Hello,

We sell small household goods under our own brand and have them made under contract. We'd like to add a mini square robot vacuum cleaner for flats with hard floors and a few short-pile rugs. It has to be a cheap product that people buy on impulse. We expect to sell 50,000 a year.

It must get under low furniture, so no more than 90 mm tall, and no more than 300 mm in length or width, with everything that sticks out. Keep it under 1.5 kg empty. It should travel at 0.2 m/s or faster and cross floor strips and rug edges with a square step of 3 mm.

It has to pick up sand, rice, crumbs and hair, clean to within 25 mm of the corner of a room, and carry 0.1 kg of dirt. Emptying is done from above, without tools. We also want it to wipe hard floors as it goes; whatever does the wiping must come off for washing.

Our rating label will say 13 W, and one charge must last 1.3 hours. Charging is from our standard 12 V adapter, which has a 5.5 by 2.1 mm barrel plug with a body up to 12 mm across.

It must find its own way, stop before a stair edge, and notice furniture at a push of 4 N or less. One button starts it. Owners should be able to change the battery with a screwdriver.

The maker is a plastics moulder that also assembles small appliances by hand. Its toolroom builds moulds with two side slides at most, and no lifters. The assembly line has screwdrivers and simple jigs, and nothing automatic.

Please send us a proposal.

Kind regards

## Design

**What the brief turns into**

The hard limits are 90 mm of height, 13 W and a low price. With 0.1 kg of dirt I design for 1.4 kg, or 13.7 N. The worst drive load is a 3 mm square step; the worst loads on the outside are knocks from furniture.

Energy comes first: 13 W for 1.3 hours is 16.9 Wh. Two 18650 cells in series hold 7.4 V × 2.6 Ah = 19.2 Wh, so the run uses 88 % of the pack. The fan gets 8 W, and the wheels, brushes and electronics share the rest.

**Picking up dirt without a roller**

A driven roller would lift more from rugs, but it needs another motor, gear train and pair of bearings, and takes power from the fan. I choose a plain suction slot, 50 by 7 mm, fed by two side brushes. At an estimated 3 litres a second the air passes at 0.003 / 0.00035 = 8.6 m/s. A soft TPE scraper behind the slot reaches the floor, with wings swept forward to lead grit in. Rugs will be cleaned less well than hard floor.

**Fitting fan and bin under 90 mm**

The fan with its upright motor is 47 mm high and the bin with its cover 59 mm. Stacked they make 106 mm, so they stand one behind the other. The bin's deep part sits amidships and a shallow shelf runs back over the fan, carrying clean air from the filter down into the fan's eye. The battery lies ahead of the bin's foot, with the main board above it. The deck is at 74.5 mm and the button at 80 mm.

A laser turret would have only 12 mm above the 78 mm lid, and costs too much here. The robot steers by its bumper and a gyro instead.

**Wheels for a 3 mm step**

A driven wheel that climbs a 3 mm step unaided needs a grip coefficient of 0.62 at 20 mm radius, but 0.46 at 32.5 mm. So the wheels are 65 mm, set in arches at the flanks. They carry about three quarters of the weight, 5.1 N each. Torque on the step is 5.1 N × 13.6 mm = 0.07 N m, against 0.09 rated and 0.15 peak. The caster's roller, 10 mm in radius, needs about 3.5 N to climb, and the wheels push with 2 × 0.09 / 0.0325 = 5.5 N.

A 370 motor at 8,000 rpm drives through three 12:38 stages and one of 10:32, 101.6 to 1 in all. That gives 79 rpm, or 0.27 m/s. At 0.15 N m the last wheel gear sees 13.4 N at its teeth. With module 0.7 and 6 mm width the root stress is 13.4 / (6 × 0.7 × 0.3) = 11 MPa. A 38-tooth gear like those of the earlier stages, module 0.5 and 3 mm wide, would see 15.8 N and 35 MPa there. The 5 mm stainless shaft runs in two sintered bronze bushes and drives the wheel by two flats. There is no suspension and no encoder, to save cost.

**Reaching the corner**

Each brush has four tufts reaching 58 mm from a spindle at x 66.5, y −77. With front and flank against two walls, the room's corner is 78 mm from the spindle, so 20 mm stays unswept. A flat 300 motor through 41.8 to 1 gives 120 rpm and 0.018 N m, or 0.3 N at the tips. The brush drives share their pinions and cluster gears with the wheel drives, which saves moulds.

**Bumping and stair edges**

The bumper wraps the front and moves 4 mm on tongues under the chassis. Two stainless springs of 0.18 N/mm, fitted at 9.2 mm from 12 mm free, push back with 2 × 0.18 × 6.8 = 2.45 N at full travel. Ribs press a lever microswitch on each side, then land on buffers, so that the switches don't take the blow.

Four infrared sensors look through the floor. The front pair is 31 mm ahead of the trailing caster's contact, 0.11 s at full speed. Just after reversing, the caster points forward and only 15 mm are left. So after reversing the controller keeps to half speed until the caster has swung round, which gives 0.11 s again; tests must show how far that takes. There is no sensor at the tail, so the controller may reverse only over floor it has just crossed.

**Wiping without unloading the wheels**

A sprung mop would take weight off the tyres. This holder lies on the floor by its own weight, drops 2 mm and rises 4.5 mm on pegs and hooks. The front edge of its cloth turns up 30° and ends 3.7 mm above the floor, so it rides onto a 3 mm step. With a flat tail edge, 3 mm of cloth would stand square on the floor and could catch on that step in reverse. So the sides and tail turn up about 30° too, round the corners as well, and the cloth ends 3.3 mm above the floor there. This costs about 6 mm of wiping along those edges. The raised edge would meet the chassis after 4.9 mm, where a flat one has 6.5 mm, so ribs stop the holder at 4.5 mm, still enough for a 3 mm step. The cloth peels off hook tape for washing.

**Materials and moulds**

At 50,000 a year nearly every plastic piece is injection moulded. Shells, chassis, fan and bin are ABS, mostly with walls of 1.6 to 2 mm and about half a degree to one degree of draft. Gears are acetal, which runs on steel pins without grease. Brush cases and hubs are nylon, and the light guide is polycarbonate. Snap hooks get windows through which the mould reaches their barbs, so there are no lifters. The top shell and the mop holder need two slides each, and no mould needs more. The four slanted tuft holes in each brush hub would, so they are drilled. The tyre is moulded onto its rim. Gaskets, the bin's flap and the cloth are die cut; the wheel shaft is turned and milled.

Motors, cells, filter, switches, sensors, bronze bushes, pins, magnets, connectors and screws are bought.

**Wiring**

Every lead ends in a keyed plug on one main board, and each duty has its own housing. Looms run along both sides of the bin's well, and none crosses a turning joint. A rocker switch underneath cuts the battery and so every drive. The charging socket is in the right flank, behind a 13.5 mm hole for the 12 mm plug body.

**Assembly and service**

Gearboxes and fan are built on the bench and dropped into the chassis from above, followed by the board. The top shell takes bin, lid, button and front panel, in that order, and closes with six screws from below. Bumper, nozzle, battery, wheels, brushes and mop follow from outside.

The owner opens the lid and lifts out the bin. The battery is behind a hatch with two screws, and a window in the bay's roof gives finger and thumb room to reach its plug. Each brush comes off with one screw. Each wheel does too, once its disc is pushed out from behind.

**Check against the brief**

- Size: met. 249 by 265 mm over the bristles, 80 mm tall, where 300 and 90 are allowed.
- Mass under 1.5 kg: to be tested; estimated 1.3 kg.
- Speed: met at the pack's nominal 7.4 V, with 0.27 m/s against 0.2. It falls with the voltage, so it must still be measured on a nearly empty pack.
- 3 mm step: to be tested. Torque and ramps allow it both ways; reversing is the weak case, as the cloth's tail edge clears the step by only 0.3 mm. Tall door sills are beyond this robot.
- Corner within 25 mm: met, 20 mm.
- Pick-up: to be tested, above all on rugs.
- 0.1 kg of dirt: to be tested. There are about 0.2 litres under the strainer, but above the inlet's top the dirt lies on the flap, and fluff fills the bin long before 0.1 kg. A question to the buyer: is the 0.1 kg meant for sand and crumbs, or for fluff too, which would take a far larger bin?
- Emptying from above and washable wiping: met.
- 13 W and 1.3 hours: to be tested; the pack has 12 % in hand when new, and less as it ages.
- Adapter: met, with a 5.5 by 2.1 mm socket, a 13.5 mm hole for the 12 mm plug body and a charger for 12 V.
- Finding its way: to be tested; without encoders coverage will be rough.
- Stairs: to be tested, above all just after reversing.
- Touch at 4 N: to be tested; the springs take 2.45 N, and levers and friction add to it.
- One start button and battery change by screwdriver: met.
- Mould limits: met, two slides at most and no lifters.
- Assembly with screwdrivers and simple jigs: open. Screws, snaps, press fits and glue suit the line, but the bumper's lower edge is welded on. Before release that joint must become a glued one, or the maker must confirm a welder. The boards have to arrive soldered, and the motor and switch leads need a soldering place.
- Price: not costed. The number of moulds is the main risk.

Half speed after reversing is a rule for the controller and has no shape in the model below. It has to be programmed before any robot runs near stairs.

design.py (build123d, millimetres) builds the pieces and their assembly, and ends with product, the parts list, where each made piece names the folder of its shop programs. Its other words: bodies: what moves as one, the first standing still; joins: how the copies of a body hold; joints: a tree, each at 0 in the pose drawn; stops: copies that meet at the end of a range; couples: gears, screws, belts and cables; followers: pushed along until they touch; rolls: how it runs on the floor; springs: their two ends; cables: drawn only; order: each copy with the way it comes from, and how far; show: about six seconds of the product at work; along: threaded on before the wire is fixed; bends: pressed aside as the other moves; limbs: a latch, tab or flap that bends as part of its piece; yearly: how many are made in a year; spec: the ratings, loads, sizes and flows of such a product; drives: what moves each axis; tools: tool points with their payload. Part 1 of 3:

FILE: design.py
"""Mini square robot vacuum cleaner. x to the robot's left, y to its tail, z up from the floor."""
import functools
import math

from build123d import *


SIDES = (1, -1)
WALL = 2
DRAFT, LEAST_DRAFT = 0.7, 0.55

# Plans of the body: half width, length ahead, length behind, fullness ahead, fullness behind
BODY = (123.3, 129.3, 128, 3.25, 3.5)
RIM = (107.5, 111.5, 114, 3.8, 4.2)
ISLAND = (94.8, 101.3, 100.7, 3.9, 4.3)  # lid and front panel
INNER = (114.4, 117.4, 117.4, 3.25, 3.25)  # wall behind the bumper
LEDGE = (105, 108.5, 108.5, 3.8, 3.8)  # deck under the bumper's lip
STATIONS = 48

# Heights
FLOOR_Z, FLOOR_TOP = 11, 13
SKIRT_Z = 17
GROUND_Z = 7  # under brush hubs and nozzle
SPLIT_Z, SPLIT_GAP = 32.5, 0.2  # inner walls of chassis and shell meet here
CREASE_Z, CREASE_TAIL_Z, CREASE_RUN, CREASE_ROUND = 70.2, 45, 135, 1.6
SHOULDER_CROWN = 0.6
CORE_TAPER = 1.15  # the skirt thickens upward, for draft on the core
DECK_Z, RIM_Z, TOP_Z = 74.5, 77.3, 78
CEILING_Z, UNDER_Z = DECK_Z - WALL, TOP_Z - WALL
RIM_WIDE, RIM_FOOT, RIM_ROUND = 3, 5.3, 1

# Screws for plastics: pilot, clearance, boss
PILOT_S, CLEAR_S, BOSS_S = 1.7, 2.5, 5
PILOT_L, CLEAR_L, BOSS_L = 2.3, 3.2, 6.2

# Top shell
SHELL_Y, BUMPER_Y, SEAM_ROUND, SEAM_DEEP = -14.8, -20.2, 1.2, 0.7  # the seam on each flank, which runs on across the deck
ARCH_R = 34.2
FENDER_X, FENDER_T, FENDER_NOTCH = 103.2, 1.6, 6.8  # wall between wheel and gearbox
PATTERN_PITCH, PATTERN_COUNT = 7, 20  # dimples of the strip and vents
VENT_Z, VENT_ROW, VENT_ROWS, VENT_SIZE, VENT_OPEN, VENT_DIMPLE = 51.6, 4.3, 4, (3.8, 2.4), 25, 0.9
SCOOP = (31, 90.5, 100, 68.5)  # half width, from y, to y, bottom
SHELL_POSTS, POST_Z, POST_BORE = [(84.5, -90), (78, -10), (56, 100.5)], 54, 6.4
SOCKET_Y, SOCKET_Z, SOCKET_X, SOCKET_HOLE = 77, 52, -108, 13.5  # the hole takes a plug's body of 12
MAGNET_AT, MAGNET_D, MAGNET_H, MAGNET_Z, MAGNET_GAP = (72, 72), 6, 2, 74, 0.4

# Lid, panel and button
SEAM_Y, TONGUE_Y, TONGUE_X, SEAM_GAP = -55, -62, 32.5, 1
NOTCH = [(0, 93.3), (15.5, 93.3), (20, 90), (29, 90), (39, 104)]  # half of the finger notch
HINGE_Y, HINGE_Z, HINGE_X, ARM_W, ARM_T, PIVOT_D, PIVOT_L = -73, 73.5, 25, 14, 4.5, 3.6, 3
ARM_R = TONGUE_Y + SEAM_GAP / 2 - HINGE_Y + 0.2
LID_OPEN, HEEL, HEEL_T = 98, 2.5, 4.4  # each arm's heel stops under the deck
ARM_SLOT, ARM_BOX_Z, RELIEF_Z = (HINGE_Y - 8.2, HINGE_Y + ARM_R + ARM_T + 0.5), 65.5, 77
PANEL_SCREWS, CUP_Z = [(41.5, -68), (58, -88)], 70
BUTTON, BUTTON_Y, BUTTON_TOP, LIGHT = (22, 8.5, 8.5, 4, 4), -83.5, 80, (13, 4.6)
BUTTON_TRAVEL, BUTTON_PLAY, TACT_TRAVEL = 1.1, 0.2, 1.3  # the flange lands on the deck before the start switch bottoms
BUTTON_FOOT, BUTTON_FLANGE, LIGHT_FLANGE = DECK_Z + BUTTON_TRAVEL, 77, BUTTON_TOP - 2.7

# Bumper
BUMPER_TRAVEL, GUIDE_TRAVEL = 4, 5.1  # at the buffers, and at a guide bush when that corner is struck
LIP_Z, EDGE_Z = 74.8, 15.5
STRIP_Z, STRIP_H, STRIP_END, STRIP_PROUD, STRIP_SUNK = 43.3, 23, -67, 1.7, 0.5
DIMPLE_ROW, DIMPLE_ROWS, DIMPLE_SIZE, DIMPLE_DEEP = 4.1, 5, (5.2, 2.6), 0.9
TAB_X, TAB_W, TAB_Y, TAB_PLAY = 41, 11, -112.5, 2.1  # front tongues, with room to swivel
GUIDE_X, GUIDE_Y, GUIDE_D, GUIDE_TONGUE, REBATE_X = 109.3, -42, 5, (-12, 6), 104
TONGUE_TOP = EDGE_Z + 2.5
LEDGE_Z = TONGUE_TOP + 0.2
SPRING_X, SPRING_Z, SPRING_SEAT, SPRING_PAD = 38, 26.5, -116.7, -125.9
SPRING_D, SPRING_WIRE, SPRING_COILS, SPRING_FREE, SPRING_FITTED = 6, 0.4, 7, 12, SPRING_SEAT - SPRING_PAD
BUTTON_SEAT = LIGHT_FLANGE - SPRING_FITTED  # the button has the same spring
BUMP_AT, PUSHER_X, PUSHER_Y, PUSHER_W, PUSHER_Z = (58, -106.3, 25), 62, -118.1, 1.6, 20  # the rib bears 3 short of the lever's tip, and stays on as the bumper swivels
BUFFER_X, BUFFER_W = 62.9, 3.4  # the rib lands here, short of the lever's own stop

# Wheels
AXLE_Y, WHEEL_R, WHEEL_X, WHEEL_W = 30.5, 32.5, 106, 16
TREAD_RIBS, TREAD_DEEP, TREAD_GAP = 60, 1, 1.3
RIM_R, DISC_R, BEAD, WEB_Z, WEB_T = 28.8, 25.8, 0.45, 9, 1.5
TYRE_RIB, TYRE_RIB_W = 0.8, 3  # keys the tyre, which is moulded onto the rim
CATCHES, CATCH_W, CATCH_Z = 3, 6, WEB_Z + WEB_T + 2.3  # hold the disc's bead
DISC_SKIRT, BEAD_LAND = 1, 0.5  # the skirt gives at the catches, and its bead is ramped both ways: the disc comes off for the wheel's screw

# Gears
MODULE, PINION_Z, WHEEL_Z, BRUSH_Z, SHIFT, BACKLASH = 0.5, 12, 38, 50, 0.3, 0.1
CENTRES, BRUSH_CENTRES = MODULE * (PINION_Z + WHEEL_Z) / 2, MODULE * (PINION_Z + BRUSH_Z) / 2
OUTPUT_MODULE, OUTPUT_PINION_Z, OUTPUT_WHEEL_Z = 0.7, 10, 32  # the last stage bears the wheel motor's stall
OUTPUT_CENTRES = OUTPUT_MODULE * (OUTPUT_PINION_Z + OUTPUT_WHEEL_Z) / 2
GEAR_W, BRUSH_W, OUTPUT_W, CLUSTER_L, STAGE, PIN_D, END_PLAY = 3, 4, 6, 7.5, 3.5, 2, 0.2
OUTPUT_CLUSTER_L = STAGE + OUTPUT_W + END_PLAY
CLUSTER_RECESS, OUTPUT_RECESS = (2.6, 7.2, 0, 1.4), (5, 8.2, 0, OUTPUT_W - 2.5)  # of the web: inner and outer radius, face, floor
PINION_L, PINION_BORE = 5, 4.2  # the motor's shaft bottoms in the bore
TIGHT_R, LEAD_IN = 0.99, 0.4  # bore that grips a 2 mm shaft or pin; chamfer of bores and lips

# Wheel gearbox, along its shaft from the motor's face
DRIVE_X, DRIVE_HALF, DRIVE_WALL, DRIVE_DEEP, DRIVE_FIRST = 76, 14, 1.6, 22.5, 3.8
DRIVE_MOTOR = OUTPUT_CENTRES + 3 * CENTRES
DRIVE_CORNERS = [(x, s * 10.8) for x in (-10.8, DRIVE_MOTOR + 10.8) for s in SIDES]
DRIVE_EARS, EAR_Z, EAR_T = (-19.5, DRIVE_MOTOR + 19.5), 8, 3
BUSH_ID, BUSH_OD, BUSH_FLANGE, BUSH_FLANGE_T, BUSH_SHORT, BUSH_LONG = 5, 9, 13, 2, 5, 8
SHAFT_Z, SHAFT_D, KNURL_D, FLATS, FLAT_L, SHAFT_TAP = WALL + END_PLAY, 4.97, 5.1, 3.8, 9.7, 8
SHAFT_L = WHEEL_X + WEB_Z - DRIVE_X - SHAFT_Z
OUTPUT_Z = DRIVE_DEEP - BUSH_FLANGE_T - END_PLAY - OUTPUT_W
COLLAR_D, COLLAR_Z = 5.8, (WALL + BUSH_SHORT + 0.2 - SHAFT_Z, OUTPUT_Z - SHAFT_Z)  # keeps the inner bush in and seats the gear

# Motors: can length, boss diameter, boss height, thread, its depth
MOTOR_370, MOTOR_300 = (30.8, 6.2, 1.7, 3, 4), (12.3, 6, 1.2, 2, 3)
CAN_D, CAP_L, TAG_L, TAG_X, MOTOR_SCREW, MOTOR_SHAFT, FAN_SHAFT = 24.4, 2.5, 2.5, 8, 8.5, 7.5, 9.5

# Side brushes
BRUSH_X, BRUSH_Y, BRUSH_R, TUFTS, TUFT_TILT, TUFT_BENT = 66.5, -77, 58, 4, 13, 4.2
BRUSH_POSE = {1: 1, -1: 3}
TUFT_ROOT, TUFT_Z, TUFT_D, HUB_R, HUB_LUG, HUB_TOP, FELT_T = 8, 10.7, 2.4, 12, 15, 13, 1  # the hub is sunk in a recess of the floor
BRUSH_LEAN, BRUSH_CASE_R, BRUSH_DEEP, BRUSH_FIRST, BRUSH_SEAT = 60, 15, 16.5, 3, HUB_TOP + FELT_T + WALL
BRUSH_MOTOR = BRUSH_CENTRES + 2 * CENTRES
BRUSH_EARS = [(10, 19), (10, -19), (BRUSH_MOTOR + 19, 0)]
BRUSH_BOSSES = [(BRUSH_CENTRES + CENTRES / 2, s * 12) for s in SIDES]  # hold the cover on the case
SPINDLE_D, HEX_AF, HEX_L, JOURNAL_D, NECK_D = 6, 5, 3, 4, 10

# Caster
CASTER_Y, CASTER_WELL, TRAIL, ROLLER_R, ROLLER_W = -87.5, 18.8, 8, 10, 9
FORK_Z, FORK_T, THRUST_Z, THRUST_D, SLEEVE_TOP = 22.6, 2, 27, 4.6, 43.5
STEM_D, STEM_L, STEM_HEAD, CASTER_PLAY = 3, 22, (5, 1), 0.3
STEM_Z = SLEEVE_TOP + CASTER_PLAY - STEM_L

# Fan
FAN_Y, FAN_Z, VOLUTE_Z, VOLUTE_TOP = 66, 47.2, 49.2, 59
IMPELLER_R, IMPELLER_Z, BLADES, BLADE_TOP, EYE_D = 29, 49.8, 9, 58.3, 27
PLATE_RIM_T, PLATE_HUB_T = 1.4, 2.8  # the impeller's plate is a cone, which the blades don't dish at speed
TONGUE_ANGLE, FORK_ANGLE, VOLUTE_R0, VOLUTE_R1, DUCT_HALF, DUCT_Y = 65, 125, 30.5, 39, 28, 56.5
FAN_BOSSES, FAN_FEET = [(-34.5, 17.5), (-24, -33.5), (39, -21), (41.5, 22)], [(31, -31.5), (-33, -24), (-31, 42), (38, 44)]

# Bin and air path
BIN_Z, BIN_X, BIN_FRONT, BIN_BACK, BIN_WALL = 16, 56, -38, 22, 1.6
STEP_Y, STEP_Z = -24.4, 37  # the bin's foot is set back behind the battery
SHELF_Z, SHELF_X, SHELF_FRONT, SHELF_BACK, SHELF_R, BIN_TOP, FLANGE = 64, 60.2, -42.2, 83, (6, 26), 72, 1.7
SLOT_X, SLOT_FRONT, SLOT_BACK = 25, -18, -11
SLOT_Y = (SLOT_FRONT + SLOT_BACK) / 2
CHIMNEY_Z, FLAP_ROOT, FLAP_LAND, FLAP_T = STEP_Z + BIN_WALL, STEP_Y + BIN_WALL, 4.5, 0.3
GASKET_W, GASKET_T, THIN_GASKET_T, THIN_GASKET_GAP = 5, 4.5, 2, 1.4  # foam, squeezed by a third
COVER_Z = BIN_TOP + THIN_GASKET_GAP
FINGER_X, FINGER_Y, FINGER_Z = (54, 87), (-2, 38), 53
GRIP_X, GRIP_Y, HOOK_X, HOOK_Z, HOOK_BARB, HOOK_TAIL = 70, 22, 63.9, 64.2, 0.7, 57
LATCH_X, LATCH_Y, LATCH_W, LATCH_T, LATCH_BARB, LATCH_RAMP = 63.5, 5.5, 12, 1.6, 0.8, 55  # hold the bin in its well with 12 N
LATCH_Z = FINGER_Z - WALL
LATCH_TIP_Z = LATCH_Z - LATCH_BARB / math.tan(math.radians(LATCH_RAMP))
FILTER, FILTER_Y, TRAY_T, PULL_H = (90, 40, 10), -1, 1.4, 4.5
TRAY_Z, TRAY_BACK = SHELF_Z + BIN_WALL + THIN_GASKET_GAP, BIN_BACK + 4.6
BIN_MAGNET = (40, -30.3, 51)
NOZZLE_X, NOZZLE_FRONT, NOZZLE_BACK, NOZZLE_TOP, NOZZLE_SEAT = 63.5, -28, -3, 9.4, 9
SCRAPER_T, SCRAPER_WING, SCRAPER_FLANGE, SCRAPER_PEGS = 1.3, 11, 6.5, [(x, SLOT_BACK + 4) for x in (-20, 0, 20)]

# Battery and electrics
PACK, PACK_Y, BAY_TOP, HATCH_X, HATCH_EAR = (67, 37, 19), -48.3, 32.3, 41.5, 16
BAY_WINDOW = (-24, 24, -66, -42)  # finger and thumb reach the battery's plug through it
BOARD_X, BOARD_FRONT, BOARD_BACK, BOARD_Z, BOARD_T = 53, -101, -46.5, 48.4, 1.6
BOARD_TOP = BOARD_Z + BOARD_T
BOARD_POSTS = [(24, -76), (31.5, -51.5)]
TACT_Y, BUZZER_AT = -77.8, (-28, -86)
ROCKER_AT, ROCKER_PANEL = (-58, 44, 15), 1.8
CLIFFS = [(15, -110.2, 0), (-15, -110.2, 180), (107.6, -12.3, -90), (-107.6, -12.3, -90)]  # sensor, and the way its board points
CLIFF_BODY, CLIFF_Z, CLIFF_SCREW, CLIFF_WIRES, CLIFF_BOARD = (10.2, 5.8, 7), 18.5, 9.2, 14.2, (-5.6, 16, 4.2)
LOOM_X, LOOM_W, LOOM_Y, LOOM_TOP = 67, 7, (-6, 20), 31

# Sockets of the main board: ways, pitch, x, y, turn; each duty has a housing of its own
EDGE_X, EDGE_Y = 48, -96
PLUGS = {"battery": (3, 2.5, 0, -53, 90), "switch": (4, 2.5, -12, EDGE_Y, 0), "charger": (4, 2, -EDGE_X, -53.5, 90), "fan": (2, 2.5, EDGE_X, -53.5, 90)}
NAMES = {1: "left", -1: "right"}
for s, side in NAMES.items():
    PLUGS |= {f"{side} wheel": (2, 2, s * EDGE_X, -63.5, 90), f"{side} side cliff": (3, 2, s * EDGE_X, -73, 90), f"{side} brush": (2, 1.5, s * EDGE_X, -82, 90),
              f"{side} bumper": (3, 1.5, s * 46, EDGE_Y, 0), f"{side} front cliff": (3, 2, s * 27, EDGE_Y, 0)}
JST = {1.5: ("ZH", 1), 2: ("PH", 2), 2.5: ("XH", 3)}  # by pitch: series, amperes
PLUG_H, PLUG_HOLE, PLUG_FACES = {1.5: 5.6, 2: 8, 2.5: 9.8}, {1.5: 0.73, 2: 0.75, 2.5: 1}, {1.5: (-2.2, 1.3), 2: (-2.8, 1.7), 2.5: (-3.4, 2.35)}
CLIFF_PINS, CLIFF_PEG, CLIFF_KEY, CLIFF_PITCH = (2.75, 1.27), 1.9, (4.65, 2.45), 2.54  # TCRT5000
CLIFF_LEADS = [(CLIFF_WIRES, k * CLIFF_PITCH) for k in (-1, 0, 1)]  # supply, signal, minus, as in the plug

# Mop holder, which lies on the floor by its own weight
MOP_Z, MOP_T, MOP_TOP, MOP_INSET, CLOTH_EDGE = 3, 1.5, 10.5, 0.1, 2
MOP_RISE, MOP_DROP = 4.5, 2
MOP_EDGE = 4.5  # the sides and tail turn up from this far inside the body's outline, to ride onto floor strips in reverse
RAMP_Y, RAMP_R, RAMP_L, RAMP_ANGLE = 81, 6, 4, 30  # its front edge rides up onto floor strips
RECESS_Y, RECESS_Z, RECESS_T, BAND_INSET = 72, 14.3, 1.7, (2.2, 3.9)  # the chassis floor is raised over it
MOP_HOOKS, MOP_HOOK_W, MOP_BARB, MOP_PLAY, MOP_PEG, MOP_PEG_D = [(103.3, 78.5), (18, 116)], 5, 0.8, 0.15, (70, 102), 3.4
MOP_GRIP_Y, MOP_GRIP_Z, MOP_GRIP_PROUD = (76, 82), (7, 9), 0.6

# Bought switches
TACT_W, TACT_H, TACT_BODY, TACT_BUTTON, TACT_PINS = 6, 7, 3.5, 3.5, (3.25, 2.25)
BUMP_CASE, BUMP_BELOW, BUMP_PITCH, BUMP_HOLE = (19.8, 10.2, 6.4), 2.9, 9.5, 2.35
BUMP_HINGE, BUMP_REACH, BUMP_LIFT, BUMP_WIDE, BUMP_PLUNGER, BUMP_TAGS, BUMP_TAG_L = (-8.6, 7.6), 16, 12.5, 3.6, -2.5, (-8, 0.8, 8), 6.4
ROCKER_RIM, ROCKER_CUT, ROCKER_DEPTH, ROCKER_TILT, ROCKER_TABS, ROCKER_TAB_L = (15, 10.5, 1.5), (13.5, 8.5), 10.5, 11, (0, 5), 6


def both(points):
    """Each point and its twin on the other side."""
    return [(s * x, *rest) for x, *rest in points for s in SIDES]


def lean(length, draft=DRAFT):
    return abs(length) * math.tan(math.radians(draft))


def polar(r, angle):
    return r * math.cos(math.radians(angle)), r * math.sin(math.radians(angle))


def post(x, y, root, tip, d, draft=DRAFT):
    """A boss or a cored hole along z: d at its tip, wider by the draft at its root."""
    plane = Plane((x, y, root), x_dir=(1, 0, 0), z_dir=(0, 0, tip - root))
    if not draft:
        return Solid.make_cylinder(d / 2, abs(tip - root), plane)
    return Solid.make_cone(d / 2 + lean(tip - root, draft), d / 2, abs(tip - root), plane)


def pilot(x, y, mouth, floor, d):
    """A cored hole for a self-tapping screw: d where the thread grips."""
    return post(x, y, mouth + math.copysign(1, mouth - floor), floor, d - 2 * lean(abs(mouth - floor) - 2.5, LEAST_DRAFT), LEAST_DRAFT)


def bore(x, y, mouth, floor, d, draft=0):
    """A cored hole with a lead-in: d at its floor."""
    way, r = math.copysign(1, floor - mouth), d / 2 + lean(floor - mouth, draft)
    return Pos(x, y) * turned([(0, mouth), (r + LEAD_IN, mouth), (r, mouth + way * LEAD_IN), (d / 2, floor), (0, floor)])


def rod(start, way, length, d):
    return Solid.make_cylinder(d / 2, length, Plane(start, z_dir=way))


def frame(x0, x1, y0, y1, z, r=0, grow=0):
    """A rectangle at height z; r is its corner radius, or (front, rear)."""
    (x0, x1), (y0, y1) = sorted((x0, x1)), sorted((y0, y1))
    wire = Wire.make_polygon([(x0 - grow, y0 - grow, z), (x1 + grow, y0 - grow, z), (x1 + grow, y1 + grow, z), (x0 - grow, y1 + grow, z)])
    face = Face(wire)
    for radius, y in zip(r if isinstance(r, tuple) else (r, r), (y0 - grow, y1 + grow)):
        if radius:
            face = face.fillet_2d(radius + grow, [v for v in face.vertices() if abs(v.Y - y) < 1e-6])
    return face.outer_wire()


def block(x0, x1, y0, y1, root, tip, r=0, draft=DRAFT, grow=0):
    """A rib, pad or pocket along z: of these sizes at its tip, wider by the draft at its root."""
    if not draft:
        return Solid.extrude(Face(frame(x0, x1, y0, y1, root, r, grow)), (0, 0, tip - root))
    return Solid.make_loft([frame(x0, x1, y0, y1, root, r, grow + lean(tip - root, draft)), frame(x0, x1, y0, y1, tip, r, grow)], ruled=True)


def slab(x0=-200, x1=200, y0=-200, y1=200, z0=-20, z1=120):
    return block(x0, x1, y0, y1, z0, z1, draft=0)


def below(z):
    return slab(z1=z)


def cut(*solids):
    add(list(solids), mode=Mode.SUBTRACT)


def turned(profile):
    """The solid of revolution about z of an outline of (radius, z)."""
    return Solid.revolve(Face(Wire.make_polygon([(r, 0, z) for r, z in profile])), 360, Axis.Z)


def stations(plan, z, inset=0, seam=90):
    """Points all round a plan, which is a superellipse."""
    half, ahead, behind, full_ahead, full_behind = plan
    points = []
    for k in range(STATIONS):
        c, s = polar(1, seam + 360 * k / STATIONS)
        length, full = (behind, full_behind) if s > 0 else (ahead, full_ahead)
        r = (abs(c) ** full + abs(s) ** full) ** (-1 / full)
        points.append(Vector((half - inset) * r * c, (length - inset) * r * s, z))
    return points


def loop(points):
    return Wire([Edge.make_spline(points, periodic=True, parameters=list(range(len(points) + 1)))])


def skin(*bands):
    """A solid from bands of rings, bottom to top; each band is one smooth face."""
    faces = [f for band in bands for f in Shell.make_loft([loop(ring) for ring in band], ruled=len(band) == 2).faces()]
    return Solid(Shell(faces + [Face(loop(bands[0][0])), Face(loop(bands[-1][-1]))])).fix()


def drum(plan, *levels, seam=90):
    """A solid on a plan through levels of (z, inset)."""
    rings = [stations(plan, z, inset, seam) for z, inset in levels]
    return skin(*zip(rings, rings[1:]))


def front_y(plan, x, inset=0):
    return -(plan[1] - inset) * (1 - (abs(x) / (plan[0] - inset)) ** plan[3]) ** (1 / plan[3])


def crease_z(y):
    """The shoulder line is level ahead of the body's middle and falls toward the tail."""
    return CREASE_Z - (CREASE_Z - CREASE_TAIL_Z) * (1 - math.cos(math.pi * (max(y, 0) / CREASE_RUN) ** 1.2)) / 2


def shoulder(seam, depth=0):
    """Rings along the crease, the shoulder's crown and the rim, depth under the outside."""
    rings = []
    for foot, inner_foot, rim in zip(stations(BODY, SKIRT_Z, 0, seam), stations(BODY, SKIRT_Z, depth * CORE_TAPER, seam), stations(RIM, RIM_Z, 0, seam)):
        inward = Vector(rim.X - foot.X, rim.Y - foot.Y, 0).normalized()
        high = crease_z(foot.Y) - SKIRT_Z
        crease = foot + inward * lean(high) + Vector(0, 0, high)
        up = (rim - crease).normalized()
        out = inward * -up.Z + Vector(0, 0, up.dot(inward))
        mitre = (inward - out) / (1 - out.dot(inward))
        rings.append((crease + inner_foot - foot + Vector(0, 0, mitre.Z * depth), (crease + rim) / 2 + out * (SHOULDER_CROWN - depth), rim))
    return [list(ring) for ring in zip(*rings)]


def blend(before, corner, after, reach):
    """Three rings that round the corner between two bands."""
    start, end = ([c + (p - c).normalized() * reach for c, p in zip(corner, ring)] for ring in (before, after))
    return [start, [(a + b) / 4 + c / 2 for a, b, c in zip(start, end, corner)], end]


@functools.cache
def outside(seam):
    """The robot's skin: skirt, rounded crease, shoulder, rim with its rounded crest, and the groove inside it."""
    foot, (crease, crown, rim) = stations(BODY, SKIRT_Z, 0, seam), shoulder(seam)
    crest, groove = stations(RIM, RIM_Z + 0.2, RIM_WIDE, seam), stations(RIM, DECK_Z, RIM_FOOT, seam)
    knee, top = blend(foot, crease, crown, CREASE_ROUND), blend(rim, crest, groove, RIM_ROUND)
    return skin([foot, knee[0]], knee, [knee[2], crown, rim], [rim, top[0]], top, [top[2], groove])


@functools.cache
def shell_room(depth):
    """The room under the top shell, depth inside its skin."""
    crease, crown, _ = shoulder(-90, depth)
    foot, peak, ceiling = stations(BODY, SKIRT_Z - 1, depth, -90), stations(RIM, RIM_Z - depth, 0.55 * depth, -90), stations(RIM, DECK_Z - depth, RIM_FOOT - depth / 2, -90)
    rear = skin([foot, crease], [crease, crown, peak], [peak, ceiling])
    rings = [stations(INNER, SKIRT_Z - 1, depth), stations(INNER, 69 - depth / 2, depth + 0.7), stations(LEDGE, DECK_Z - depth, depth / 3)]
    return (behind(rear, SHELL_Y + depth) + (skin(rings[:2], rings[1:]) & slab(y1=SHELL_Y + depth + 1))).solid()


def behind(solid, y, way=1):
    """What lies behind the seam face at y (way -1: ahead of it)."""
    return solid.split(Plane((0, y, SKIRT_Z), z_dir=(0, way, -lean(1))), Keep.TOP)


def flank(y, way):
    """The skin behind the seam at y (way -1: ahead of it), with that edge rounded."""
    solid = behind(outside(-90 * way), y, way)
    end = solid.faces().sort_by(Axis.Y)[0 if way > 0 else -1]
    return solid.fillet(SEAM_ROUND, [edge for edge in end.edges() if abs(edge.center().X) > RIM[0] - RIM_FOOT])


def staggered(z0, step, rows):
    """Places (x, z) of a field in which every second row is one shorter."""
    return [((k - (PATTERN_COUNT - 1 - row % 2) / 2) * PATTERN_PITCH, z0 + row * step) for row in range(rows) for k in range(PATTERN_COUNT - row % 2)]


def oblong(size, at, way, length):
    """A pin of oblong section along y."""
    face = Face(frame(-size[0] / 2, size[0] / 2, -size[1] / 2, size[1] / 2, 0, size[1] / 2 - 0.05))
    return Solid.extrude(Plane(at, x_dir=(1, 0, 0), z_dir=(0, way, 0)) * face, (0, way * length, 0))


# ---------------------------------------------------------------- top shell, lid, panel, button

@functools.cache
def vent_pins():
    """The middle of the field is open to the fan; the rest are dimples."""
    pins = []
    for x, z in staggered(VENT_Z, VENT_ROW, VENT_ROWS):
        y = max(point.Y for point, _ in outside(-90).find_intersection_points(Axis((x, 0, z), (0, 1, 0))))
        pins.append(oblong(VENT_SIZE, (x, y - (2 * WALL if abs(x) < VENT_OPEN else VENT_DIMPLE), z), 1, 12))
    return pins


def socket_pin():
    return rod((SOCKET_X - 1, SOCKET_Y, SOCKET_Z), (-1, 0, 0), 16, SOCKET_HOLE)


def arches(grow=0):
    """The openings for the wheels."""
    r, y = ARCH_R + grow, AXLE_Y
    edges = [Edge.make_three_point_arc((0, y - r, WHEEL_R), (0, y, WHEEL_R + r), (0, y + r, WHEEL_R)),
             *Wire.make_polygon([(0, y + r, WHEEL_R), (0, y + r + 0.3, 10), (0, y - r - 0.3, 10), (0, y - r, WHEEL_R)], close=False).edges()]
    return [Solid.extrude(Pos(s * (WHEEL_X - 0.5), 0, 0) * Face(Wire(edges)), (s * 22, 0, 0)) for s in SIDES]


def fender_walls(s, root, tip, reach):
    """Three walls round a wheel; reach is the x at which the front and the rear one end."""
    y0, y1 = AXLE_Y - ARCH_R - 0.8, AXLE_Y + ARCH_R + 0.8
    return [block(s * FENDER_X, s * (FENDER_X + FENDER_T), y0 - FENDER_T, y1 + FENDER_T, root, tip, draft=LEAST_DRAFT),
            block(s * FENDER_X, s * reach[0], y0 - FENDER_T, y0, root, tip, draft=LEAST_DRAFT),
            block(s * FENDER_X, s * reach[1], y1, y1 + FENDER_T, root, tip, draft=LEAST_DRAFT)]


def axle_notch(s):
    return rod((s * (FENDER_X - 1), AXLE_Y, WHEEL_R), (s, 0, 0), FENDER_T + 2, 2 * FENDER_NOTCH)


def bin_box(top, floor, grow):
    """The bin's deep part with its stepped foot, grown."""
    return block(-BIN_X, BIN_X, BIN_FRONT, BIN_BACK, top, floor, 5, 1, grow) - block(-2 * BIN_X, 2 * BIN_X, 2 * BIN_FRONT, STEP_Y - grow, FLOOR_Z, STEP_Z - grow, draft=1)


def deck_hollows(wall, top):
    """Bin well, finger room, spring seat, scoop and screw cups in the deck, grown by a wall but for the scoop."""
    return [bin_box(SHELF_Z + 0.5 - wall, BIN_Z - 0.5 - wall, 0.7 + wall),
            block(-SHELF_X, SHELF_X, SHELF_FRONT, SHELF_BACK, top, SHELF_Z - wall, SHELF_R, 1, FLANGE + 0.7 + wall),
            *[block(s * FINGER_X[0], s * FINGER_X[1], *FINGER_Y, top, FINGER_Z - wall, 5, 2, wall) for s in SIDES],
            post(0, BUTTON_Y, top, BUTTON_SEAT - wall, SPRING_D + 0.4 + 1.6 * wall, 1),
            block(-SCOOP[0], SCOOP[0], SCOOP[1], SCOOP[2], top, SCOOP[3] - wall, 3, 14, wall),
            *[post(x, y, top, CUP_Z - wall, BOSS_S + 0.4 + 1.6 * wall, 1) for x, y in both(PANEL_SCREWS)]]


def saddle_groove(s):
    x, half, r = s * HINGE_X, ARM_W / 2 + PIVOT_L + 0.3, PIVOT_D / 2 + 0.1
    return rod((x - half, HINGE_Y, HINGE_Z), (1, 0, 0), 2 * half, 2 * r) + slab(x - half, x + half, HINGE_Y - r, HINGE_Y + r, HINGE_Z, TOP_Z)


def arm_way(s):
    """The slot for a hinge arm; behind it the deck is left as the heel's stop."""
    x, half = s * HINGE_X, ARM_W / 2 + 0.4
    return block(x - half, x + half, ARM_SLOT[0], SHELF_FRONT - 4.2, ARM_BOX_Z - 5, TOP_Z, draft=LEAST_DRAFT) - slab(y0=ARM_SLOT[1], z0=CEILING_Z)


def make_top_shell():
    split_z = SPLIT_Z + SPLIT_GAP
    with BuildPart() as room:
        add(shell_room(WALL))
        cut(*deck_hollows(WALL, TOP_Z))
        cut(*[wall for s in SIDES for wall in fender_walls(s, TOP_Z, split_z, (125, 125))])
        cut(*[post(x, y, TOP_Z, POST_Z, BOSS_L) for x, y in both(SHELL_POSTS)])
        cut(*[post(x, y, TOP_Z, MAGNET_Z - MAGNET_GAP - MAGNET_H - 1.4, MAGNET_D + 3.6) for x, y in both([MAGNET_AT])])
        for s in SIDES:  # pivot saddles, and a box rib round each arm
            x, half, r = s * HINGE_X, ARM_W / 2, PIVOT_D / 2 + 1.6
            cut(block(x - half - PIVOT_L - 1.6, x + half + PIVOT_L + 1.6, HINGE_Y - r, HINGE_Y + r, TOP_Z, HINGE_Z - r),
                block(x - half - 1.8, x + half + 1.8, ARM_SLOT[0] - 1.4, SHELF_FRONT - 3.5, TOP_Z, ARM_BOX_Z))
    with BuildPart() as shell:
        add(flank(SHELL_Y, 1))
        rings = [stations(INNER, split_z, 0.25), stations(INNER, 69, 0.7), stations(LEDGE, DECK_Z)]
        add(skin(rings[:2], rings[1:]) & slab(y1=SHELL_Y + 1.5))  # the wall behind the bumper
        cut(room.part)
        cut(block(-INNER[0] - 0.3, INNER[0] + 0.3, SHELL_Y - 1, SHELL_Y + 3.5, 10, split_z), *arches(), *map(axle_notch, SIDES))
        cut(*deck_hollows(0, DECK_Z + 0.5))
        cut(block(-SLOT_X, SLOT_X, SLOT_FRONT, SLOT_BACK, 10, BIN_Z, 2, 0, GASKET_W + 0.8),  # room for the two gaskets
            post(0, FAN_Y, VOLUTE_TOP, SHELF_Z + 1, EYE_D + 2 * GASKET_W + 1.2, 0),
            block(-3.7, 3.7, TACT_Y - 1.3, TACT_Y + 2.9, SHELF_Z, TOP_Z), post(0, BUTTON_Y, SHELF_Z, CUP_Z, 4, 0),  # the button's stem and light guide
            *map(arm_way, SIDES), *[slab(s * (LATCH_X - 3), s * LATCH_X, LATCH_Y - LATCH_W / 2 - 0.8, LATCH_Y + LATCH_W / 2 + 0.8, LATCH_Z - 1, FINGER_Z + 1) for s in SIDES],
            *[post(x, y, CUP_Z - 3, CUP_Z + 1, CLEAR_S, 0) for x, y in both(PANEL_SCREWS)],
            *[pilot(x, y, POST_Z, CEILING_Z - 1, PILOT_L) for x, y in both(SHELL_POSTS)])
        cut(*map(saddle_groove, SIDES))
        cut(*[post(x, y, TOP_Z, MAGNET_Z - MAGNET_GAP, MAGNET_D + 4) for x, y in both([MAGNET_AT])],
            *[post(x, y, TOP_Z, MAGNET_Z - MAGNET_GAP - MAGNET_H, MAGNET_D + 0.1, 0) for x, y in both([MAGNET_AT])])
        cut(*vent_pins(), socket_pin(), *[slab(s * (ISLAND[0] - 1), s * INNER[0], BUMPER_Y + 1, SHELL_Y - 0.2, DECK_Z - SEAM_DEEP) for s in SIDES])
    return shell.part


@functools.cache
def island(seam):
    """Lid and front panel as one body."""
    foot, side, bend, top = (stations(ISLAND, z, inset, seam) for z, inset in ((DECK_Z, -0.28), (TOP_Z - 0.7, -0.2), (TOP_Z - 0.2, 0.05), (TOP_Z, 0.55)))
    return skin([foot, side], [side, bend, top])


def island_room(seam, depth=WALL):
    return drum(ISLAND, (DECK_Z - 1, 0.6 * depth - 0.4), (TOP_Z - depth, 0.6 * depth + 0.2), seam=seam)


def fence(half, r, end):
    """An upright prism from a symmetric line with rounded corners to y = end."""
    line = [(-x, y) for x, y in half[:0:-1]] + half[1:]
    face = Face(Wire.make_polygon([(x, y, 50) for x, y in line + [(line[-1][0], end), (line[0][0], end)]]))
    corners = [v for v in face.vertices() if abs(v.X) < line[-1][0] - 0.1]
    return Solid.extrude(face.fillet_2d(r, corners), (0, 0, 40))


def past_seam(way):
    """All that lies on the lid's side of the seam (way 1) or on the panel's (-1)."""
    shift, step = way * SEAM_GAP / 2, SEAM_Y - TONGUE_Y
    return fence([(0, TONGUE_Y + shift), (TONGUE_X, TONGUE_Y + shift), (TONGUE_X + step, SEAM_Y + shift), (110, SEAM_Y + shift)], 6, way * 120)


def finger_notch():
    return fence(NOTCH, 6, 110)


def arm_slice(s):
    """The tapered width of a hinge arm."""
    return block(s * HINGE_X - ARM_W / 2 + 0.2, s * HINGE_X + ARM_W / 2 - 0.2, HINGE_Y - 10, HINGE_Y + 25, TOP_Z + 1, HINGE_Z - ARM_R - ARM_T - 1, draft=0.6)


def heel_corner(r, below):
    """Where a corner of the heel lies on the shut lid; on the open one it is at radius r, this far below the deck."""
    return polar(r, math.degrees(math.asin((CEILING_Z - below - HINGE_Z) / r)) - LID_OPEN)


HEEL_NOSE = heel_corner(ARM_R + ARM_T, HEEL_T)


def make_lid():
    r0, r1, leg, edge = ARM_R, ARM_R + ARM_T, PIVOT_D / 2, TONGUE_Y + SEAM_GAP / 2 - HINGE_Y
    drop = math.sqrt(r0 ** 2 - leg ** 2)
    knee = leg + lean(drop), -drop
    with BuildPart() as lid:
        add(island(-90))
        cut(island_room(-90))
        with BuildSketch(Plane.YZ):  # the wall thickens toward the arms
            Polygon((TONGUE_Y, DECK_Z + 0.3), (SEAM_Y + 2, DECK_Z + 0.3), (SEAM_Y + 28, UNDER_Z + 0.5), (TONGUE_Y, UNDER_Z + 0.5), align=None)
        extrude(amount=2 * HINGE_X, both=True)
        add(past_seam(1), mode=Mode.INTERSECT)
        cut(finger_notch())
        for s in SIDES:  # goose-neck arms
            with BuildSketch(Plane((s * HINGE_X, HINGE_Y, HINGE_Z), x_dir=(0, 1, 0), z_dir=(1, 0, 0))) as arm:
                with BuildLine():
                    Polyline((r1, 0), (r1 + 0.1, UNDER_Z - HINGE_Z + 0.5), (edge, UNDER_Z - HINGE_Z + 0.5), (r0, 0))
                    RadiusArc((r0, 0), knee, r0)
                    Line(knee, (leg, 0))
                    ThreePointArc((leg, 0), (-0.3, leg + 0.3), (-leg - 0.6, 0))
                    Polyline((-leg - 0.6, 0), (-3, -drop), HEEL_NOSE, heel_corner(r1 + HEEL, HEEL_T - 0.8), heel_corner(r1 + HEEL, 0), heel_corner(r1, 0))
                    RadiusArc(heel_corner(r1, 0), (r1, 0), -r1)
                make_face()
            add(extrude(arm.sketch, ARM_W, both=True, mode=Mode.PRIVATE) & arm_slice(s))
            add(rod((s * HINGE_X - ARM_W / 2 - PIVOT_L, HINGE_Y, HINGE_Z), (1, 0, 0), ARM_W + 2 * PIVOT_L, PIVOT_D - 0.05))
        add([post(x, y, UNDER_Z + 0.5, MAGNET_Z, MAGNET_D + 2.6) for x, y in both([MAGNET_AT])])  # magnet rings
        cut(*[post(x, y, MAGNET_Z - 1, UNDER_Z, MAGNET_D + 0.1, 0) for x, y in both([MAGNET_AT])])
        add([block(s * 40 - 0.6, s * 40 + 0.6, -34, 66, UNDER_Z + 0.5, COVER_Z + BIN_WALL) for s in SIDES])  # ribs that hold the bin down
    return lid.part


def button_drum(*levels):
    return Pos(0, BUTTON_Y, 0) * drum(BUTTON, *levels)


def make_front_panel():
    with BuildPart() as panel:
        add(island(90))
        cut(island_room(90))
        add(past_seam(-1), mode=Mode.INTERSECT)
        cut(button_drum((DECK_Z, -0.3), (TOP_Z + 1, -0.3)), button_drum((DECK_Z, -1.6), (BUTTON_FLANGE, -1.55)))
        add([post(x, y, UNDER_Z + 0.5, CUP_Z, BOSS_S - 0.2) for x, y in both(PANEL_SCREWS)])
        cut(*[pilot(x, y, CUP_Z, UNDER_Z, PILOT_S) for x, y in both(PANEL_SCREWS)])
        keepers = [s * HINGE_X + k * (ARM_W + PIVOT_L + 0.4) / 2 for s in SIDES for k in SIDES]  # keep the pivots in
        add([block(x - 1, x + 1, HINGE_Y - 1, HINGE_Y + 1, UNDER_Z + 0.5, HINGE_Z + PIVOT_D / 2 + 0.2) for x in keepers])
        cut(*[slab(s * HINGE_X - ARM_W / 2 - 0.5, s * HINGE_X + ARM_W / 2 + 0.5, HINGE_Y + 2, SEAM_Y, DECK_Z, RELIEF_Z) for s in SIDES])
    return panel.part


def light_slot(z0, z1, grow=0):
    return block(-LIGHT[0] / 2, LIGHT[0] / 2, BUTTON_Y - LIGHT[1] / 2, BUTTON_Y + LIGHT[1] / 2, z0, z1, LIGHT[1] / 2 - 0.05, 0, grow)


def make_button():
    stem_z = BOARD_TOP + TACT_H + BUTTON_PLAY
    with BuildPart() as button:
        add(button_drum((UNDER_Z, 0), (BUTTON_TOP - 1.2, 0.05), (BUTTON_TOP, 1.2)))
        pivots = [slab(s * (HINGE_X - ARM_W / 2 - PIVOT_L - 2), s * HINGE_X, y0=HINGE_Y - PIVOT_D / 2 - 0.5) for s in SIDES]
        add(button_drum((BUTTON_FOOT, -1.3), (BUTTON_FLANGE, -1.25)) - pivots)  # flange under the panel, cut back at the lid's pivots
        cut(button_drum((DECK_Z, 1.3), (BUTTON_TOP - 1.5, 1.7)), light_slot(TOP_Z, BUTTON_TOP + 1))
        add([block(-3, 3, TACT_Y - 0.6, TACT_Y + 0.6, BUTTON_TOP - 1.3, stem_z), block(-0.5, 0.5, TACT_Y, TACT_Y + 2.1, BUTTON_TOP - 1.3, stem_z)])  # stem of T section
    return button.part


def make_light_guide():
    with BuildPart() as guide:
        add(light_slot(BUTTON_TOP - 2, BUTTON_TOP, 0.03))
        add(light_slot(LIGHT_FLANGE, BUTTON_TOP - 1.5, 0.9))  # flange and rod down to the lamp
        add(post(0, BUTTON_Y, BUTTON_TOP - 2, BOARD_TOP + 2.4, 2.8))
    return guide.part


# ---------------------------------------------------------------- bumper

@functools.cache
def bumper_room(depth):
    crease, crown, _ = shoulder(90, depth)
    top = stations(RIM, RIM_Z - depth * (RIM_Z - LIP_Z) / WALL, -depth / 2)
    return skin([stations(BODY, SKIRT_Z - 1, depth), crease], [crease, crown, top])


def strip_band(grow=0):
    """The strip's outline, seen from the side."""
    r, y = STRIP_H / 2 + grow, STRIP_END - STRIP_H / 2
    edges = [Edge.make_three_point_arc((-140, y, STRIP_Z - r), (-140, y + r, STRIP_Z), (-140, y, STRIP_Z + r)),
             *Wire.make_polygon([(-140, y, STRIP_Z + r), (-140, -140, STRIP_Z + r), (-140, -140, STRIP_Z - r), (-140, y, STRIP_Z - r)], close=False).edges()]
    return Solid.extrude(Face(Wire(edges)), (280, 0, 0))


def skirt(depth):
    """The bumper's upright face, moved in by depth."""
    return drum(BODY, *[(z, depth + lean(z - SKIRT_Z)) for z in (25, 62)])


def make_bumper():
    with BuildPart() as room:
        add(bumper_room(WALL))
        for s in SIDES:  # seats of the springs, and ribs that work the switches
            x = s * SPRING_X
            cut(block(x - 4, x + 4, -135, SPRING_PAD - 0.07, TOP_Z, PUSHER_Z, draft=LEAST_DRAFT),
                *[block(x + k * 3.6, x + k * 4.8, -135, SPRING_PAD + 2.2, TOP_Z, PUSHER_Z, draft=LEAST_DRAFT) for k in SIDES],
                block(s * PUSHER_X - PUSHER_W / 2, s * PUSHER_X + PUSHER_W / 2, -135, PUSHER_Y, TOP_Z, PUSHER_Z, draft=LEAST_DRAFT))
    with BuildPart() as bumper:
        add(flank(BUMPER_Y, -1))
        cut(room.part)
        cut(strip_band(0.15) - skirt(STRIP_SUNK))
    return bumper.part


def make_bumper_strip():
    with BuildPart() as strip:
        edges = [(STRIP_Z + s * (STRIP_H / 2 - bevel), depth) for s, bevel, depth in ((-1, 0.05, STRIP_SUNK + 0.3), (-1, 0.2, -STRIP_PROUD), (1, 0.2, -STRIP_PROUD), (1, 0.05, STRIP_SUNK + 0.3))]
        add((strip_band() & drum(BODY, *[(z, depth + lean(z - SKIRT_Z)) for z, depth in edges])) - skirt(STRIP_SUNK))
        field = staggered(STRIP_Z - DIMPLE_ROW * (DIMPLE_ROWS - 1) / 2, DIMPLE_ROW, DIMPLE_ROWS)
        cut(*[oblong(DIMPLE_SIZE, (x, front_y(BODY, x, lean(z - SKIRT_Z) - STRIP_PROUD) + DIMPLE_DEEP, z), -1, 5) for x, z in field])
    return strip.part


def make_lower_edge():
    with BuildPart() as edge:
        add(drum((BODY[0] - 0.9, *BODY[1:]), (EDGE_Z, 0.38), (SKIRT_Z, 0.3)))
        add(drum(BODY, (SKIRT_Z - 0.5, WALL + 0.1), (SKIRT_Z + 2, WALL + 0.25)))  # lip inside the bumper
        cut(drum(BODY, (SKIRT_Z, WALL + 1.5), (SKIRT_Z + 3, WALL + 1.4)))
        cut(drum((INNER[0] + 0.8, INNER[1] + BUMPER_TRAVEL + 0.6, *INNER[2:]), (EDGE_Z - 1, 0), (SKIRT_Z + 1, 0)), slab(y0=BUMPER_Y - 5))
        for s in SIDES:  # tongues under the chassis
            tongues = [block(s * TAB_X - TAB_W / 2, s * TAB_X + TAB_W / 2, -130, TAB_Y, EDGE_Z, TONGUE_TOP, (0, 2), 0),
                       block(s * (REBATE_X + 0.6), s * 125, GUIDE_Y + GUIDE_TONGUE[0], GUIDE_Y + GUIDE_TONGUE[1], EDGE_Z, TONGUE_TOP, 1, 0)]
            add([tongue & drum(BODY, (EDGE_Z - 1, WALL + 0.8), (LEDGE_Z, WALL + 0.8)) for tongue in tongues])
            cut(block(s * GUIDE_X - GUIDE_D / 2 - 0.35, s * GUIDE_X + GUIDE_D / 2 + 0.35, GUIDE_Y - GUIDE_D / 2 - GUIDE_TRAVEL, GUIDE_Y + GUIDE_D / 2, EDGE_Z - 1, LEDGE_Z, 2, 0),
                block(s * BUFFER_X - BUFFER_W / 2 - TAB_PLAY, s * BUFFER_X + BUFFER_W / 2 + TAB_PLAY, PUSHER_Y - 0.6, -100, EDGE_Z - 1, LEDGE_Z, 0.5, 0))  # room for the buffer
    return edge.part


def make_guide_bush():
    high = LEDGE_Z - EDGE_Z + 0.15
    with BuildPart() as bush:
        add(turned([(CLEAR_S / 2, -1.2), (4.5, -1.2), (4.5, 0), (GUIDE_D / 2, 0), (GUIDE_D / 2, high - 0.3), (GUIDE_D / 2 - 0.3, high), (CLEAR_S / 2, high)]))
    return bush.part


def make_spring():
    with BuildPart() as spring:
        add(post(0, 0, 0, SPRING_FITTED, SPRING_D, 0))
        cut(post(0, 0, -1, SPRING_FREE, SPRING_D - 2 * SPRING_WIRE, 0))
    return spring.part


# ---------------------------------------------------------------- wheels

def tyre_bed():
    """The rim's outline under the tyre, as (radius, z)."""
    mid, half = WHEEL_W / 2, TYRE_RIB_W / 2
    return [(RIM_R - 0.1, 0), (RIM_R, mid - half - TYRE_RIB), (RIM_R + TYRE_RIB, mid - half), (RIM_R + TYRE_RIB, mid + half), (RIM_R, mid + half + TYRE_RIB), (RIM_R - 0.1, WHEEL_W)]


def make_tyre():
    with BuildPart() as tyre:
        add(turned([(WHEEL_R - 0.4, 0), (WHEEL_R, 0.4), (WHEEL_R, WHEEL_W - 0.4), (WHEEL_R - 0.4, WHEEL_W), *tyre_bed()[::-1]]))
        with BuildSketch():
            with PolarLocations(WHEEL_R, TREAD_RIBS, 180 / TREAD_RIBS):
                Rectangle(2 * TREAD_DEEP, TREAD_GAP)
        extrude(amount=WHEEL_W, mode=Mode.SUBTRACT)
    return tyre.part


def catch_windows():
    """The windows in the rim's web, one under each catch; the disc is pushed out through them."""
    return [Rot(0, 0, 30 + 360 * k / CATCHES) * block(DISC_R - 2.5, DISC_R + BEAD + 0.1, -CATCH_W / 2 - 0.1, CATCH_W / 2 + 0.1, WEB_Z - 1, CATCH_Z + 0.05) for k in range(CATCHES)]


def make_wheel_rim():
    inside, hub_z, web_top, hub_r = DISC_R + BEAD + 0.05, WEB_Z - FLAT_L, WEB_Z + WEB_T, BUSH_ID / 2 + 2.1
    with BuildPart() as rim:
        add(turned([(0, hub_z), (hub_r, hub_z), (hub_r + 0.15, WEB_Z), (inside + 0.3, WEB_Z), (inside + 0.5, 0), *tyre_bed(), (inside + 0.06, WHEEL_W), (inside, web_top), (0, web_top)]))
        with PolarLocations(0, 2 * CATCHES):  # spokes behind the disc
            add(block(hub_r - 0.5, inside + 1, -0.5, 0.5, WEB_Z + 0.5, 3))
        catch = turned([(DISC_R + 0.05, CATCH_Z), (inside + 0.5, CATCH_Z), (inside + 0.5, CATCH_Z + 1.9), (inside + 0.1, CATCH_Z + 1.9), (DISC_R + 0.05, CATCH_Z + 0.8)])
        with PolarLocations(0, CATCHES, 30):
            add(catch & slab(0, WHEEL_R, -CATCH_W / 2, CATCH_W / 2))
        flats, seat_z = FLATS / 2 + 0.01, WEB_Z - 2.8  # the bore has the shaft's two flats, and ends in a seat without draft
        cut(bore(0, 0, hub_z, seat_z, BUSH_ID, LEAST_DRAFT) & block(-flats, flats, -5, 5, hub_z, seat_z, draft=LEAST_DRAFT), post(0, 0, seat_z, WEB_Z, BUSH_ID, 0) & slab(-flats, flats),
            post(0, 0, hub_z, hub_z + LEAD_IN, BUSH_ID + 0.1, 45) & block(-flats, flats, -5, 5, hub_z, hub_z + LEAD_IN, draft=45), post(0, 0, WEB_Z - 1, WHEEL_W, 2.3, 0), *catch_windows())
    return rim.part


def make_wheel_disc():
    foot, dish, t = WEB_Z + WEB_T, WHEEL_W - 2.4, 1.5
    face = [(0, WHEEL_W + 0.3), (9.3, WHEEL_W + 0.3), (13, dish), (19.5, dish), (23.3, WHEEL_W), (DISC_R - 0.04, WHEEL_W)]
    with BuildPart() as disc:
        with BuildSketch(Plane.XZ) as section:
            Polygon(*face, (DISC_R, CATCH_Z), (DISC_R + BEAD, foot + 1.5), (DISC_R + BEAD, foot + 1.5 - BEAD_LAND), (DISC_R - 0.2, foot), (DISC_R - DISC_SKIRT, foot),
                    (DISC_R - DISC_SKIRT - 0.1, WHEEL_W - t), *[(r, z - t) for r, z in face[-2::-1]], align=None)
            fillet([v for v in section.vertices() if 1 < v.X < 23.5], 1.8)
            fillet([v for v in section.vertices() if v.X > DISC_R - 0.1 and v.Y > CATCH_Z + 1], 0.8)
        revolve(axis=Axis.Z)
    return disc.part


# ---------------------------------------------------------------- mop

def ramp_point(lift, angle=RAMP_ANGLE, on=0):
    """(y, z) of a point lift above the holder's underside, at an angle round its bend, and then straight on."""
    c, s = polar(1, angle)
    return RAMP_Y - (RAMP_R - lift) * s - on * c, MOP_Z + RAMP_R - (RAMP_R - lift) * c + on * s

def over_ramp(lift, length):
    """All that lies more than lift above the holder's underside, as far ahead as a ramp of this length."""
    bend, end = [(-140, *ramp_point(lift, k * RAMP_ANGLE / 2)) for k in range(3)], ramp_point(lift, on=length)
    rest = [bend[2], *[(-140, y, z) for y, z in (end, (end[0] + lean(40), end[1] + 40), (160, end[1] + 40), (160, MOP_Z + lift))], bend[0]]
    return Solid.extrude(Face(Wire([Edge.make_three_point_arc(*bend), *Wire.make_polygon(rest, close=False).edges()])), (280, 0, 0))


def mop_drum(inset, lift=0, draft=DRAFT):
    """All inside an outline that lies more than lift above the holder's underside, which turns up at the sides and tail."""
    z, slope, foot = MOP_Z + lift, math.tan(math.radians(RAMP_ANGLE)), MOP_EDGE + lift * math.tan(math.radians(RAMP_ANGLE / 2))
    knee = z + (foot - inset) * slope
    return drum(BODY, (z - 1, foot + 1 / slope), (knee, inset), (FLOOR_Z, inset + math.copysign(lean(FLOOR_Z - knee, draft), draft)), seam=-90)


MOP_CATCH_Z = RECESS_Z + RECESS_T + MOP_DROP


def hook_window(x, y):
    """The window under a barb; its top leaves a ramp of 45 degrees, which lets go at a pull."""
    s, half = math.copysign(1, x), MOP_HOOK_W / 2 + 0.05
    return block(x, x + s * 2.5, y - half, y + half, MOP_Z - 1, MOP_CATCH_Z + 1, draft=LEAST_DRAFT).split(Plane((x + s * MOP_PLAY, y, MOP_CATCH_Z), z_dir=(s, 0, -1)), Keep.TOP)


def make_mop_holder():
    tip = MOP_PLAY + MOP_BARB
    with BuildPart() as holder:
        add(mop_drum(MOP_INSET) & below(MOP_TOP))
        for z in MOP_GRIP_Z:  # finger ribs at the front corners
            add(mop_drum(MOP_INSET - MOP_GRIP_PROUD) & slab(y0=MOP_GRIP_Y[0], y1=MOP_GRIP_Y[1], z0=z - 0.5, z1=z + 0.5))
        cut(mop_drum(MOP_INSET + MOP_T, MOP_T, -DRAFT) & over_ramp(MOP_T, 2 * RAMP_L))
        rib_z = RECESS_Z - MOP_RISE  # ribs, which stop the rise at the chassis floor
        add([block(x - 0.6, x + 0.6, RAMP_Y - 5, 116, MOP_Z + 0.5, rib_z) for x in (-48, 0, 48)] + [block(-98, 98, 93.4, 94.6, MOP_Z + 0.5, rib_z, 0.5)])
        for x, y in both(MOP_HOOKS):  # hooks that slide in the chassis floor, each with a window under its barb
            s = math.copysign(1, x)
            with BuildSketch(Plane.XZ.offset(-y)):
                Polygon(*[(x + s * dx, z) for dx, z in ((-1.6, MOP_Z + 0.5), (tip, MOP_Z + 0.5), (tip, MOP_CATCH_Z + 1.1), (-0.2, MOP_CATCH_Z + 3.5), (-1.15, MOP_CATCH_Z + 3.5))][::int(s)], align=None)
            extrude(amount=MOP_HOOK_W / 2, both=True)
            cut(hook_window(x, y))
        add([post(x, y, MOP_Z + 0.5, MOP_CATCH_Z, MOP_PEG_D) for x, y in both([MOP_PEG])])  # take the drag
        add(over_ramp(0, RAMP_L), mode=Mode.INTERSECT)
    return holder.part


def make_mop_cloth():
    with BuildPart() as cloth:
        add(mop_drum(-CLOTH_EDGE, -MOP_Z) & below(MOP_TOP))
        cut(mop_drum(-CLOTH_EDGE - 1, -0.1) & over_ramp(0, 3 * RAMP_L))  # the turned-up sides and tail just clear the holder
        add(over_ramp(-MOP_Z, RAMP_L + 1), mode=Mode.INTERSECT)
    return cloth.part



def brush_unit(s):
    """Place of a brush gearbox: z along the spindle, x toward the motor."""
    return Location((s * BRUSH_X, BRUSH_Y, BRUSH_SEAT), (0, 0, 90 - s * (90 - BRUSH_LEAN)))


def drive_unit(s):
    """Place of a wheel gearbox: z outward along the axle, x toward the motor."""
    return Location(Plane((s * DRIVE_X, AXLE_Y, WHEEL_R), x_dir=(0, 1, 0), z_dir=(s, 0, 0)))


def cliff_unit(x, y, turn):
    return Location((x, y, 0), (0, 0, turn))


def spot(place, x, y, z=0):
    return tuple((place * Pos(x, y, z)).position)


BRUSH_POSTS = [spot(brush_unit(s), x, y)[:2] for s in SIDES for x, y in BRUSH_EARS]
DRIVE_POSTS = [(s * (DRIVE_X + EAR_Z), AXLE_Y + x) for s in SIDES for x in DRIVE_EARS]
FAN_POSTS = [(x, FAN_Y + y) for x, y in FAN_FEET]
CLIFF_POSTS = [spot(cliff_unit(*c), CLIFF_SCREW, 0)[:2] for c in CLIFFS]
BUMP_POSTS = both([(BUMP_AT[0] + k * BUMP_PITCH / 2, BUMP_AT[1]) for k in SIDES])


def tongue_pockets(wall):
    """Rebates in which the bumper's tongues slide, grown by a wall."""
    return [pocket for s in SIDES for pocket in (
        block(s * TAB_X - TAB_W / 2 - TAB_PLAY, s * TAB_X + TAB_W / 2 + TAB_PLAY, -125, TAB_Y + BUMPER_TRAVEL + 0.6, FLOOR_Z - 1, LEDGE_Z + wall, grow=wall),
        block(s * REBATE_X, s * 118, -95, GUIDE_Y + GUIDE_TONGUE[1] + GUIDE_TRAVEL + 0.5, FLOOR_Z - 1, LEDGE_Z + wall, grow=wall))]


def floor_hollows(wall):
    """Battery bay, caster well, switch pocket, recesses of the brush hubs and screw wells, grown by a wall."""
    x, y, z = ROCKER_AT
    return [block(-PACK[0] / 2 - 0.3, PACK[0] / 2 + 0.3, PACK_Y - PACK[1] / 2 - 0.2, PACK_Y + PACK[1] / 2 + 0.2, FLOOR_Z - 1, BAY_TOP + wall, 1, grow=wall),
            block(-HATCH_X - 4.8, HATCH_X + 4.8, PACK_Y - HATCH_EAR / 2 - 0.25, PACK_Y + HATCH_EAR / 2 + 0.25, FLOOR_Z - 1, FLOOR_TOP + wall, 3, grow=wall),
            post(0, CASTER_Y, FLOOR_Z - 1, THRUST_Z + 1 + wall, 2 * (CASTER_WELL + wall)),
            *[post(s * BRUSH_X, BRUSH_Y, FLOOR_Z - 1, BRUSH_SEAT - WALL + wall * WALL / RECESS_T, 2 * (HUB_LUG + 1.3 + wall), 3) for s in SIDES],
            block(x - 9.5, x + 9.5, y - 7.2, y + 7.2, FLOOR_Z - 1, z + wall * ROCKER_PANEL / RECESS_T, 2, grow=wall),
            *[post(x, y, FLOOR_Z - 1, POST_Z - WALL + 2 * wall, POST_BORE + 1.7 * wall, LEAST_DRAFT) for x, y in both(SHELL_POSTS)]]


def mop_recess(wall):
    """The room into which the mop holder rises, inside the rear band and through it at the holder's front corners; grown by a wall."""
    ahead = block(-130, 130, RECESS_Y, 140, FLOOR_Z - 1, RECESS_Z + wall, grow=wall)
    inside = drum(BODY, (FLOOR_Z - 2, BAND_INSET[1] - 0.1 - wall), (SKIRT_Z, BAND_INSET[1] + 0.1 - wall), seam=-90)
    return [ahead & inside, block(-130, 130, RECESS_Y - 0.2, MOP_GRIP_Y[1], FLOOR_Z - 1, RECESS_Z)]
